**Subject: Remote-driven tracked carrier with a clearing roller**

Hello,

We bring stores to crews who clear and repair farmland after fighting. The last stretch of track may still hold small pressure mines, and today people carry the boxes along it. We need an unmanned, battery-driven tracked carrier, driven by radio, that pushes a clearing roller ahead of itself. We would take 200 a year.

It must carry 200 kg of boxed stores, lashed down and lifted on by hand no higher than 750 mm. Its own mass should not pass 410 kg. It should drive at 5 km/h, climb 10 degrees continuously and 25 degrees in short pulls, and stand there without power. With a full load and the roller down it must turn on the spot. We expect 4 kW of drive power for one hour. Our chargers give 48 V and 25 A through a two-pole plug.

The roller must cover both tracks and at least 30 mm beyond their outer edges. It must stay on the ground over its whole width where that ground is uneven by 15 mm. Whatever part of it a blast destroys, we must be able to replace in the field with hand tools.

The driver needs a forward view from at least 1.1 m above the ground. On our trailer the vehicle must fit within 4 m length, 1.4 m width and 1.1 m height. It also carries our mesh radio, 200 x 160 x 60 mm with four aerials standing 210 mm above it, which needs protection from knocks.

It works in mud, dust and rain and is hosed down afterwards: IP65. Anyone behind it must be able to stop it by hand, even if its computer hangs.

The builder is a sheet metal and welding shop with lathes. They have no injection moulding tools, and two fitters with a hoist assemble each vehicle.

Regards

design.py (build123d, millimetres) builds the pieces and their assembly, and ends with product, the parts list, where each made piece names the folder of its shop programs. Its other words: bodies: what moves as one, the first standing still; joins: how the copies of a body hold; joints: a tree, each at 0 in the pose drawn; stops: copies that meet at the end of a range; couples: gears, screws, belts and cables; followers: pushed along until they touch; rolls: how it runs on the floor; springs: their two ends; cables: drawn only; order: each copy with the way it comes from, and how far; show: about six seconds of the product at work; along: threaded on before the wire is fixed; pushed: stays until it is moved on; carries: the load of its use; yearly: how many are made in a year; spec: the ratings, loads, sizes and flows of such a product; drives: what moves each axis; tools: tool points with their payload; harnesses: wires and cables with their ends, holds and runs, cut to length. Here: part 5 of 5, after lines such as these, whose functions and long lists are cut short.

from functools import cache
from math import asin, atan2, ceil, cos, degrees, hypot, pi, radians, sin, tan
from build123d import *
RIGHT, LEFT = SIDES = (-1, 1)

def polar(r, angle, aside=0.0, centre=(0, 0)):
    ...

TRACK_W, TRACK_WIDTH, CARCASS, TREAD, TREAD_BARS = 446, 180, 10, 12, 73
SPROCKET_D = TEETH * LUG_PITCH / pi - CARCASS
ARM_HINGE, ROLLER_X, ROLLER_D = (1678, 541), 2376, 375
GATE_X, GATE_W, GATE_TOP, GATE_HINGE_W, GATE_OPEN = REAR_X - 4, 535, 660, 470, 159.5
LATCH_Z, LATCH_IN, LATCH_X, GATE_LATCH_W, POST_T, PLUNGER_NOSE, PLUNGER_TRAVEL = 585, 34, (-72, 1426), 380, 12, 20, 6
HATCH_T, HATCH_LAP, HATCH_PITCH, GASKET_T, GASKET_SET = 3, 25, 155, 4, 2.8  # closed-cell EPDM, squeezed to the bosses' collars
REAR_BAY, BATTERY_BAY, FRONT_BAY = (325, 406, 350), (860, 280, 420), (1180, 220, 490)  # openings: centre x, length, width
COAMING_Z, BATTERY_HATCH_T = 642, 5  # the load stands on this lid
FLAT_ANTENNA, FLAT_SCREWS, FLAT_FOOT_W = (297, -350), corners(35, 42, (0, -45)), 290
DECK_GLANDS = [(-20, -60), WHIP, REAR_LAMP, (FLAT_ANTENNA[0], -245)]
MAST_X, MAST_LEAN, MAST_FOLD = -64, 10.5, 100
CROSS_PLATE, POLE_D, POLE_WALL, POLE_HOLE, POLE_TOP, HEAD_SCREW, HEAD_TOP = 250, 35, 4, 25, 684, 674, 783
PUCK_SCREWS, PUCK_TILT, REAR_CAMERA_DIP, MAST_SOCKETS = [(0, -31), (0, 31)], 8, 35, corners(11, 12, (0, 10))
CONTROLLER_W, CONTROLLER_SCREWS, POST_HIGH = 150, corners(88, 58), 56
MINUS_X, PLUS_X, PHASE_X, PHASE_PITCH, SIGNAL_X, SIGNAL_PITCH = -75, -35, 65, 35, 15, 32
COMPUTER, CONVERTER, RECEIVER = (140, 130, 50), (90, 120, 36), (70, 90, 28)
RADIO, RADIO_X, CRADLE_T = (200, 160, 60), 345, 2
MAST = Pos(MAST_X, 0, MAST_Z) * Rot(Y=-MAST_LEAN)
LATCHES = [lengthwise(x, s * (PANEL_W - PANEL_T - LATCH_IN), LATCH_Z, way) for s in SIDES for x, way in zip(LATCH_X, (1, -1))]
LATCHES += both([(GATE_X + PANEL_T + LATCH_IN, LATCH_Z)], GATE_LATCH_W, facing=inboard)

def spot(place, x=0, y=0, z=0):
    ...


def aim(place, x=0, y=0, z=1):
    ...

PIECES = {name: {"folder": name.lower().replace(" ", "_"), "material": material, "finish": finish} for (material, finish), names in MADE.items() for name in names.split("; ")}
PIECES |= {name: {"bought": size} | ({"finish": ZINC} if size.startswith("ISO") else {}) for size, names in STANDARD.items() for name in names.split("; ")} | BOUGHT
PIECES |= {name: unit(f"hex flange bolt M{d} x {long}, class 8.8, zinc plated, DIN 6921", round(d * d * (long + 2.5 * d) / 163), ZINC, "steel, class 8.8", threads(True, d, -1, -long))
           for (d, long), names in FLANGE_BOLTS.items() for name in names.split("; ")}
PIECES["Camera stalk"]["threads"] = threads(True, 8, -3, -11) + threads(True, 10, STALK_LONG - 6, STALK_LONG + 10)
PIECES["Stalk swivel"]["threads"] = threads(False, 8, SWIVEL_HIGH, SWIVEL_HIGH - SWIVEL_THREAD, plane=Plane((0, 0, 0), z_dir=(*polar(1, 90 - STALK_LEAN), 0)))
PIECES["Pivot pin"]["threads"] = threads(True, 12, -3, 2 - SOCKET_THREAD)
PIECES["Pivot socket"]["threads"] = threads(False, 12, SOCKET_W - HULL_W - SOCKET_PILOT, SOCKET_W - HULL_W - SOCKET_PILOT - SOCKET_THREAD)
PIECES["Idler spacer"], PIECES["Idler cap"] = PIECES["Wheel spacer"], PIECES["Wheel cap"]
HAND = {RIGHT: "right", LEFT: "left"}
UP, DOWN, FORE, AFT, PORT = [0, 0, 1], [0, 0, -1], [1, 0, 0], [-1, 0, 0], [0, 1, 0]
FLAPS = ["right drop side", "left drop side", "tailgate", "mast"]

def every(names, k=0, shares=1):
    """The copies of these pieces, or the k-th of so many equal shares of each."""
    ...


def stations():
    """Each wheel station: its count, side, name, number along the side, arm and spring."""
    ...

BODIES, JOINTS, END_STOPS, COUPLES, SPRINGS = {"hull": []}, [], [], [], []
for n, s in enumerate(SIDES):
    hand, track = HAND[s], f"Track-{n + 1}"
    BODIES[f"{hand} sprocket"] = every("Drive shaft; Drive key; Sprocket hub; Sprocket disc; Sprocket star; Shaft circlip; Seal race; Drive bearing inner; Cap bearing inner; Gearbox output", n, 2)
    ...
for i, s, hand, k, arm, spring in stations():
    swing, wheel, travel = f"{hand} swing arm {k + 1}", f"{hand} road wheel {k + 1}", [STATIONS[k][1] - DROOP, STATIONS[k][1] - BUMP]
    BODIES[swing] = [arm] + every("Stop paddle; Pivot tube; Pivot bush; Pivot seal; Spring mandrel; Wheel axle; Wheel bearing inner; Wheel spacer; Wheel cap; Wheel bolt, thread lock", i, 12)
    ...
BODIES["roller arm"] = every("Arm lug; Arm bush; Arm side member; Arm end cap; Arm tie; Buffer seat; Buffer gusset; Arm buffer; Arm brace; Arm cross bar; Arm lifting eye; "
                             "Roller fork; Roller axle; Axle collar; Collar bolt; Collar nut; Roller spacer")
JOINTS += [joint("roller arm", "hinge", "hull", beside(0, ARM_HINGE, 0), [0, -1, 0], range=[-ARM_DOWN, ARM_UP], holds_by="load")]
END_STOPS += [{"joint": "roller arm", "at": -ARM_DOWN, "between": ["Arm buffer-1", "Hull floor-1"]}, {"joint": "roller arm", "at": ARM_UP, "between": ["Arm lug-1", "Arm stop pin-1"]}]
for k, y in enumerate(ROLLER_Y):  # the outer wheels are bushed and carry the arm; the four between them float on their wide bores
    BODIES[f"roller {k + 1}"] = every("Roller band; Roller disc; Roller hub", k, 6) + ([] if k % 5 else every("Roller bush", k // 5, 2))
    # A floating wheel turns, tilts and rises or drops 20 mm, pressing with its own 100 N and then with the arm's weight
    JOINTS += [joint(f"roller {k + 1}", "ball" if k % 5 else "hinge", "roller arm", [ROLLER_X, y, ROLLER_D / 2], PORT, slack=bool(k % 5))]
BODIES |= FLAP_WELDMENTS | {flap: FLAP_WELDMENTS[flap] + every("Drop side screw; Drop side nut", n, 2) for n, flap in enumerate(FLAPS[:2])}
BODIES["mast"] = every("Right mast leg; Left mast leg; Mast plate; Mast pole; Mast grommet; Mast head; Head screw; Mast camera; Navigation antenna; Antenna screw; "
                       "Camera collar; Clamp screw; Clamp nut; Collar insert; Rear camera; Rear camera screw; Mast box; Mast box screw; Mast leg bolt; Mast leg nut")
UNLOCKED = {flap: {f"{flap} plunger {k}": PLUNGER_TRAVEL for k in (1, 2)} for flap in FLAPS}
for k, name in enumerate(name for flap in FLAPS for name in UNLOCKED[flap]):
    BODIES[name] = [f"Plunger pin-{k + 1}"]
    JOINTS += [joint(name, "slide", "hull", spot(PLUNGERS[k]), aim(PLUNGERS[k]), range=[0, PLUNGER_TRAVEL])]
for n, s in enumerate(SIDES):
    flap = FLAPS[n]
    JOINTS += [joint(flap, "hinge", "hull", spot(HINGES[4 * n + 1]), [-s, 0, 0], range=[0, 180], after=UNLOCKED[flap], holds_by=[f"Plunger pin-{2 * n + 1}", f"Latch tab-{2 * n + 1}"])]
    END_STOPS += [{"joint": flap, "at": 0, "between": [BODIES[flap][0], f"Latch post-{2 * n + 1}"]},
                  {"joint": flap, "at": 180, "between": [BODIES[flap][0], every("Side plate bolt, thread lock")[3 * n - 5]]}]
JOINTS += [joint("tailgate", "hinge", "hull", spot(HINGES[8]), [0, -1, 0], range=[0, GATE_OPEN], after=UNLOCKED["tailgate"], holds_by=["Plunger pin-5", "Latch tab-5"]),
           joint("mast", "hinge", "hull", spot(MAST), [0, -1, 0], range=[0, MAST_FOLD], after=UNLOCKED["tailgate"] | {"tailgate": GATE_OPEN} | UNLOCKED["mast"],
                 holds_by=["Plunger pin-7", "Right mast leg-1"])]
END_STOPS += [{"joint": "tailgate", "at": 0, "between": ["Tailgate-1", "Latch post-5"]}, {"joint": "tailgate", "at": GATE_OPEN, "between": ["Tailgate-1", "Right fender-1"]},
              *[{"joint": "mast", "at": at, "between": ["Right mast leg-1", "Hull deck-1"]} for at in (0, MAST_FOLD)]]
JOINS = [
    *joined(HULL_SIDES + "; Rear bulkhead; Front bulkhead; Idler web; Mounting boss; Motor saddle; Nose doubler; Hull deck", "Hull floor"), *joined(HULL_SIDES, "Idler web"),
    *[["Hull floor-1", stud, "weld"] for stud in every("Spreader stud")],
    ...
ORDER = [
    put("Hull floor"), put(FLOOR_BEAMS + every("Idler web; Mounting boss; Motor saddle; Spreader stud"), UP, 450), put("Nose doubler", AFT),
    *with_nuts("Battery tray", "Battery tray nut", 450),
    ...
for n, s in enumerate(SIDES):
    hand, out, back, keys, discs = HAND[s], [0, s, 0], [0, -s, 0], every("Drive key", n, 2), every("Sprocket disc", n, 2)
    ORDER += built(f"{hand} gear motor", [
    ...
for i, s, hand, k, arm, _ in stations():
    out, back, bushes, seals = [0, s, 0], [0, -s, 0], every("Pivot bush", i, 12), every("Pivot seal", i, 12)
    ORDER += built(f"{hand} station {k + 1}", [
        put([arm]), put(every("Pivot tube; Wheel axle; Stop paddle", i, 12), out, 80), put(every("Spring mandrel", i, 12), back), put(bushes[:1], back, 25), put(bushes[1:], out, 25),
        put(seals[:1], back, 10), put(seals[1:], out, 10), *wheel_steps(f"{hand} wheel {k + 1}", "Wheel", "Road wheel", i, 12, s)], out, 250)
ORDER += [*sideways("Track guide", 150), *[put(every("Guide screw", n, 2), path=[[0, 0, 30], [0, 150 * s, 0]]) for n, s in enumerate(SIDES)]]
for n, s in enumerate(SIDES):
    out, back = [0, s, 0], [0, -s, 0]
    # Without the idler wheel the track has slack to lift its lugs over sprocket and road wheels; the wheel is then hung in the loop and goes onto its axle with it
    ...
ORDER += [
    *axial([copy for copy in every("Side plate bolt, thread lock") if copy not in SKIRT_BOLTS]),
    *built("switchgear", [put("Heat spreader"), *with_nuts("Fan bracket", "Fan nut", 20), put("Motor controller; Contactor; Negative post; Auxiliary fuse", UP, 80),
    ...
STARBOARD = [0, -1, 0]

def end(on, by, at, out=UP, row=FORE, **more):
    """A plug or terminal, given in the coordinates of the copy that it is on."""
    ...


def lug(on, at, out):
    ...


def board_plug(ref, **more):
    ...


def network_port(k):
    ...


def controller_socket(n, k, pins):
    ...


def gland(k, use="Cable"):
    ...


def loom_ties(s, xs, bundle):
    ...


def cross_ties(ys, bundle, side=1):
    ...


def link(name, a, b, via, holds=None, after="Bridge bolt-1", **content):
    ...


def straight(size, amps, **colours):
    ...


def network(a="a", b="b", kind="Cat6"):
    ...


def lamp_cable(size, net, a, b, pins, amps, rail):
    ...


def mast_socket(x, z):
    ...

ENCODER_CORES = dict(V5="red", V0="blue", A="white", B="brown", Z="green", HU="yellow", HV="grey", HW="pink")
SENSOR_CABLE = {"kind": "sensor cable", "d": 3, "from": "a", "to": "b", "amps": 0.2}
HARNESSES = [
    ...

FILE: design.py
    link("Stop loop", board_plug("J2"), end("Stop contacts-1", "ferrule", (0, 0, -47), DOWN, PORT, pitch=20), [330, [240, -220, 380], "t195", 325, [50, -190, 440]],
         loom_ties(RIGHT, [195], 3.5), wires=straight("AWG20", 2.8, PLUS_24V_SAFE="orange", PLUS_24V_STOP="red")),
    link("Whip coax", end("Whip antenna-1", "lead", (0, 0, -12), DOWN), end("Control receiver-1", "SMA", (-20, 0, RECEIVER[2] + 3), fitted_in_place=True),
         [36, "gland", 400], {"gland": gland(2)}, cables=[{"kind": "coax", "d": 6, "from": "a", "to": "b"}]),
    link("Rear lamp lead", board_plug("J5", fitted_in_place=True), end("Rear lamp-1", "lead", (0, 0, -12), DOWN), [450, [150, -95, 400], "gland", 36], {"gland": gland(3)},
         cables=[lamp_cable(0.34, "REAR_LAMP", "a", "b", "12", 0.25, "+24V_LAMP")]),
    link("Flat antenna lead", network_port(0), end("Flat antenna-1", "lead", (0, DECK_GLANDS[3][1] - FLAT_ANTENNA[1], 0), DOWN), [420, [380, -150, 470], "gland", 31],
         {"gland": gland(4)}, cables=[network()]),
    link("Radio lead", network_port(2), end("Data radio-1", "M12 8", (-80, 0, RADIO[2] + 3)), [620, [400, 20, 440], [230, 40, 470], "gland", 245, [215, 0, 745]],
         {"gland": gland(9)}, "Front hatch-1", cables=[network()]),
    link("Mast lead", network_port(1), end("Mast box-1", "M12 8", (0, -64, -34), STARBOARD), [670, [380, -50, 420], [60, -45, 470], "gland", 300, [-55, -35, 740]],
         {"gland": gland(1)}, "Mast nut-1", cables=[network(kind="Cat6 robot cable")]),

    *[link(f"Mast head lead {k + 1}", mast_socket(*MAST_SOCKETS[k + 1]), end(sensor, "lead", (0, 0, back), DOWN),
           [long, *[spot(MAST, *polar(6, 120 * k), z) for z in (CROSS_PLATE + 15, HEAD_SCREW - 20)]], after="Mast nut-1", cables=[SENSOR_CABLE])
      for k, (sensor, back, long) in enumerate((("Mast camera-1", 26, 585), ("Mast camera-2", 26, 610), ("Navigation antenna-1", 0, 650)))],
    link("Rear camera lead", mast_socket(*MAST_SOCKETS[0]), end("Rear camera-1", "lead", (-25, -23, 17), STARBOARD),
         [255, spot(MAST, -60, 20, 200), spot(MAST, -65, 5, 265), "tie", 160, spot(MAST, -45, -35, 385)],
         {"tie": {"tie": "Mast pole-1", "at": spot(MAST, -POLE_D / 2 - 1.7, 0, 350), "along": aim(MAST)}}, "Mast nut-1", cables=[SENSOR_CABLE]),
]
for n, s in enumerate(SIDES):
    hand = HAND[s].title()
    HARNESSES += [
        {"name": f"{hand} phases", "after": "Bridge bolt-1",
         "ends": {"motor": end(f"Motor stator-{n + 1}", "lead", (28 * s, 100, -58), [s, 0, 0], UP, pitch=12),
                  **{phase: lug(f"Motor controller-{n + 1}", (PHASE_X, (k - 1) * PHASE_PITCH, POST_HIGH), FORE) for k, phase in enumerate("UVW")}},
         "holds": {"fork": {"at": [1330, s * CONTROLLER_W, 287], "along": [0.6, 0, 0.8]}},
         "runs": [{"via": ["motor", 155, "fork"], "cover": "orange braid"}, *[["fork", 115, phase] for phase in "UVW"]],
         "wires": [[f"{phase}{n + 1}", f"motor.{k + 1}", f"{phase}.1", f"10 mm2 silicone {colour}", 46] for k, (phase, colour) in enumerate(zip("UVW", ("yellow", "green", "blue")))]},
        link(f"{hand} encoder lead", end(f"Motor encoder-{n + 1}", "lead", (0, 23, -9), PORT), controller_socket(n, 0, 8), [235, [1425, 25 * s, 420], f"t{105 * s}", 370, [1280, 175 * s, 410]],
             cross_ties([105 * s], 5.6, -1), cables=[{"kind": "8x0.14 screened cable", "d": 5.4, "from": "a", "to": "b",
                                                     "cores": [[f"{net}_{n + 1}", str(k + 1), str(k + 1), colour, 0.1] for k, (net, colour) in enumerate(ENCODER_CORES.items())]}])]



def driving(far, seconds, arm=0, wheels=()):
    move = {"roll": far, "roller arm": arm} | {f"{hand} sprocket": degrees(2 * far / (SPROCKET_D + CARCASS)) for hand in HAND.values()}
    move |= {f"roller {k}.turn": degrees(2 * far / ROLLER_D) for k in (2, 3, 4, 5)}
    move |= {f"{hand} swing arm {k + 1}": 10 * (k in wheels) for _, _, hand, k, _, _ in stations()}
    return {"move": move, "seconds": seconds, "steady": True}


PINS, OPEN = [pin for flap in FLAPS for pin in UNLOCKED[flap]], dict(zip(FLAPS, (180, 180, GATE_OPEN)))
SHOW = [driving(400, 0.8), driving(650, 0.5, arm=25), driving(900, 0.5), driving(1100, 0.4, wheels=(4, 5)), driving(1300, 0.4, wheels=(2, 3)), driving(1500, 0.4, wheels=(0, 1)),
        driving(1650, 0.3), {"move": dict.fromkeys(PINS, PLUNGER_TRAVEL), "seconds": 0.2}, {"move": OPEN, "seconds": 0.9}, {"move": {"mast": MAST_FOLD}, "seconds": 0.8},
        {"move": {"mast": 0}, "seconds": 0.7}, {"move": dict.fromkeys(OPEN, 0), "seconds": 0.7}, {"move": dict.fromkeys(PINS, 0), "seconds": 0.2}]

product = {
    "name": "Tracked carrier robot vehicle with pushed clearing roller",
    "yearly": 200,
    "pieces": PIECES,
    "bodies": BODIES,
    "joins": JOINS,
    "joints": JOINTS,
    "stops": END_STOPS,
    "couples": COUPLES,
    "followers": [{"joint": f"{HAND[s]} tension slide", "between": every("Tension nut; Tension block", n, 2), "pushed": True} for n, s in enumerate(SIDES)],
    "springs": SPRINGS,
    # A pull cord joins the two plunger knobs of each drop side
    "cables": [{"d": 5, "finish": "light grey plastic", "through": [
        [f"{flap} plunger 1", spot(LATCHES[2 * n], z=31), FORE], ["hull", spot(LATCHES[2 * n], 0, -15, (LATCH_X[1] - LATCH_X[0]) / 2), FORE],
        [f"{flap} plunger 2", spot(LATCHES[2 * n + 1], z=31), FORE]]} for n, flap in enumerate(FLAPS[:2])],
    "rolls": {"along": FORE, "wheels": [[f"roller {k + 1}", f"Roller band-{k + 1}"] for k in (0, 5)]},
    "drives": [{"joint": f"{HAND[s]} sprocket", "by": every("Motor stator; Motor rotor", n, 2), "rated": 90, "peak": 250, "speed": 1200, "brake": True} for n, s in enumerate(SIDES)],
    "tools": [{"on": "Battery hatch-1", "at": [BATTERY_BAY[0], 0, COAMING_Z + GASKET_SET + BATTERY_HATCH_T], "payload_kg": 200}],
    "carries": [{"on": every("Deck rail; Battery hatch"), "newtons": 2000}],
    "order": ORDER,
    "harnesses": HARNESSES,
    "show": SHOW,
    "spec": {"grams": 410000, "volts": 48, "watts": 4000, "run_hours": 1, "ip": 65},
}
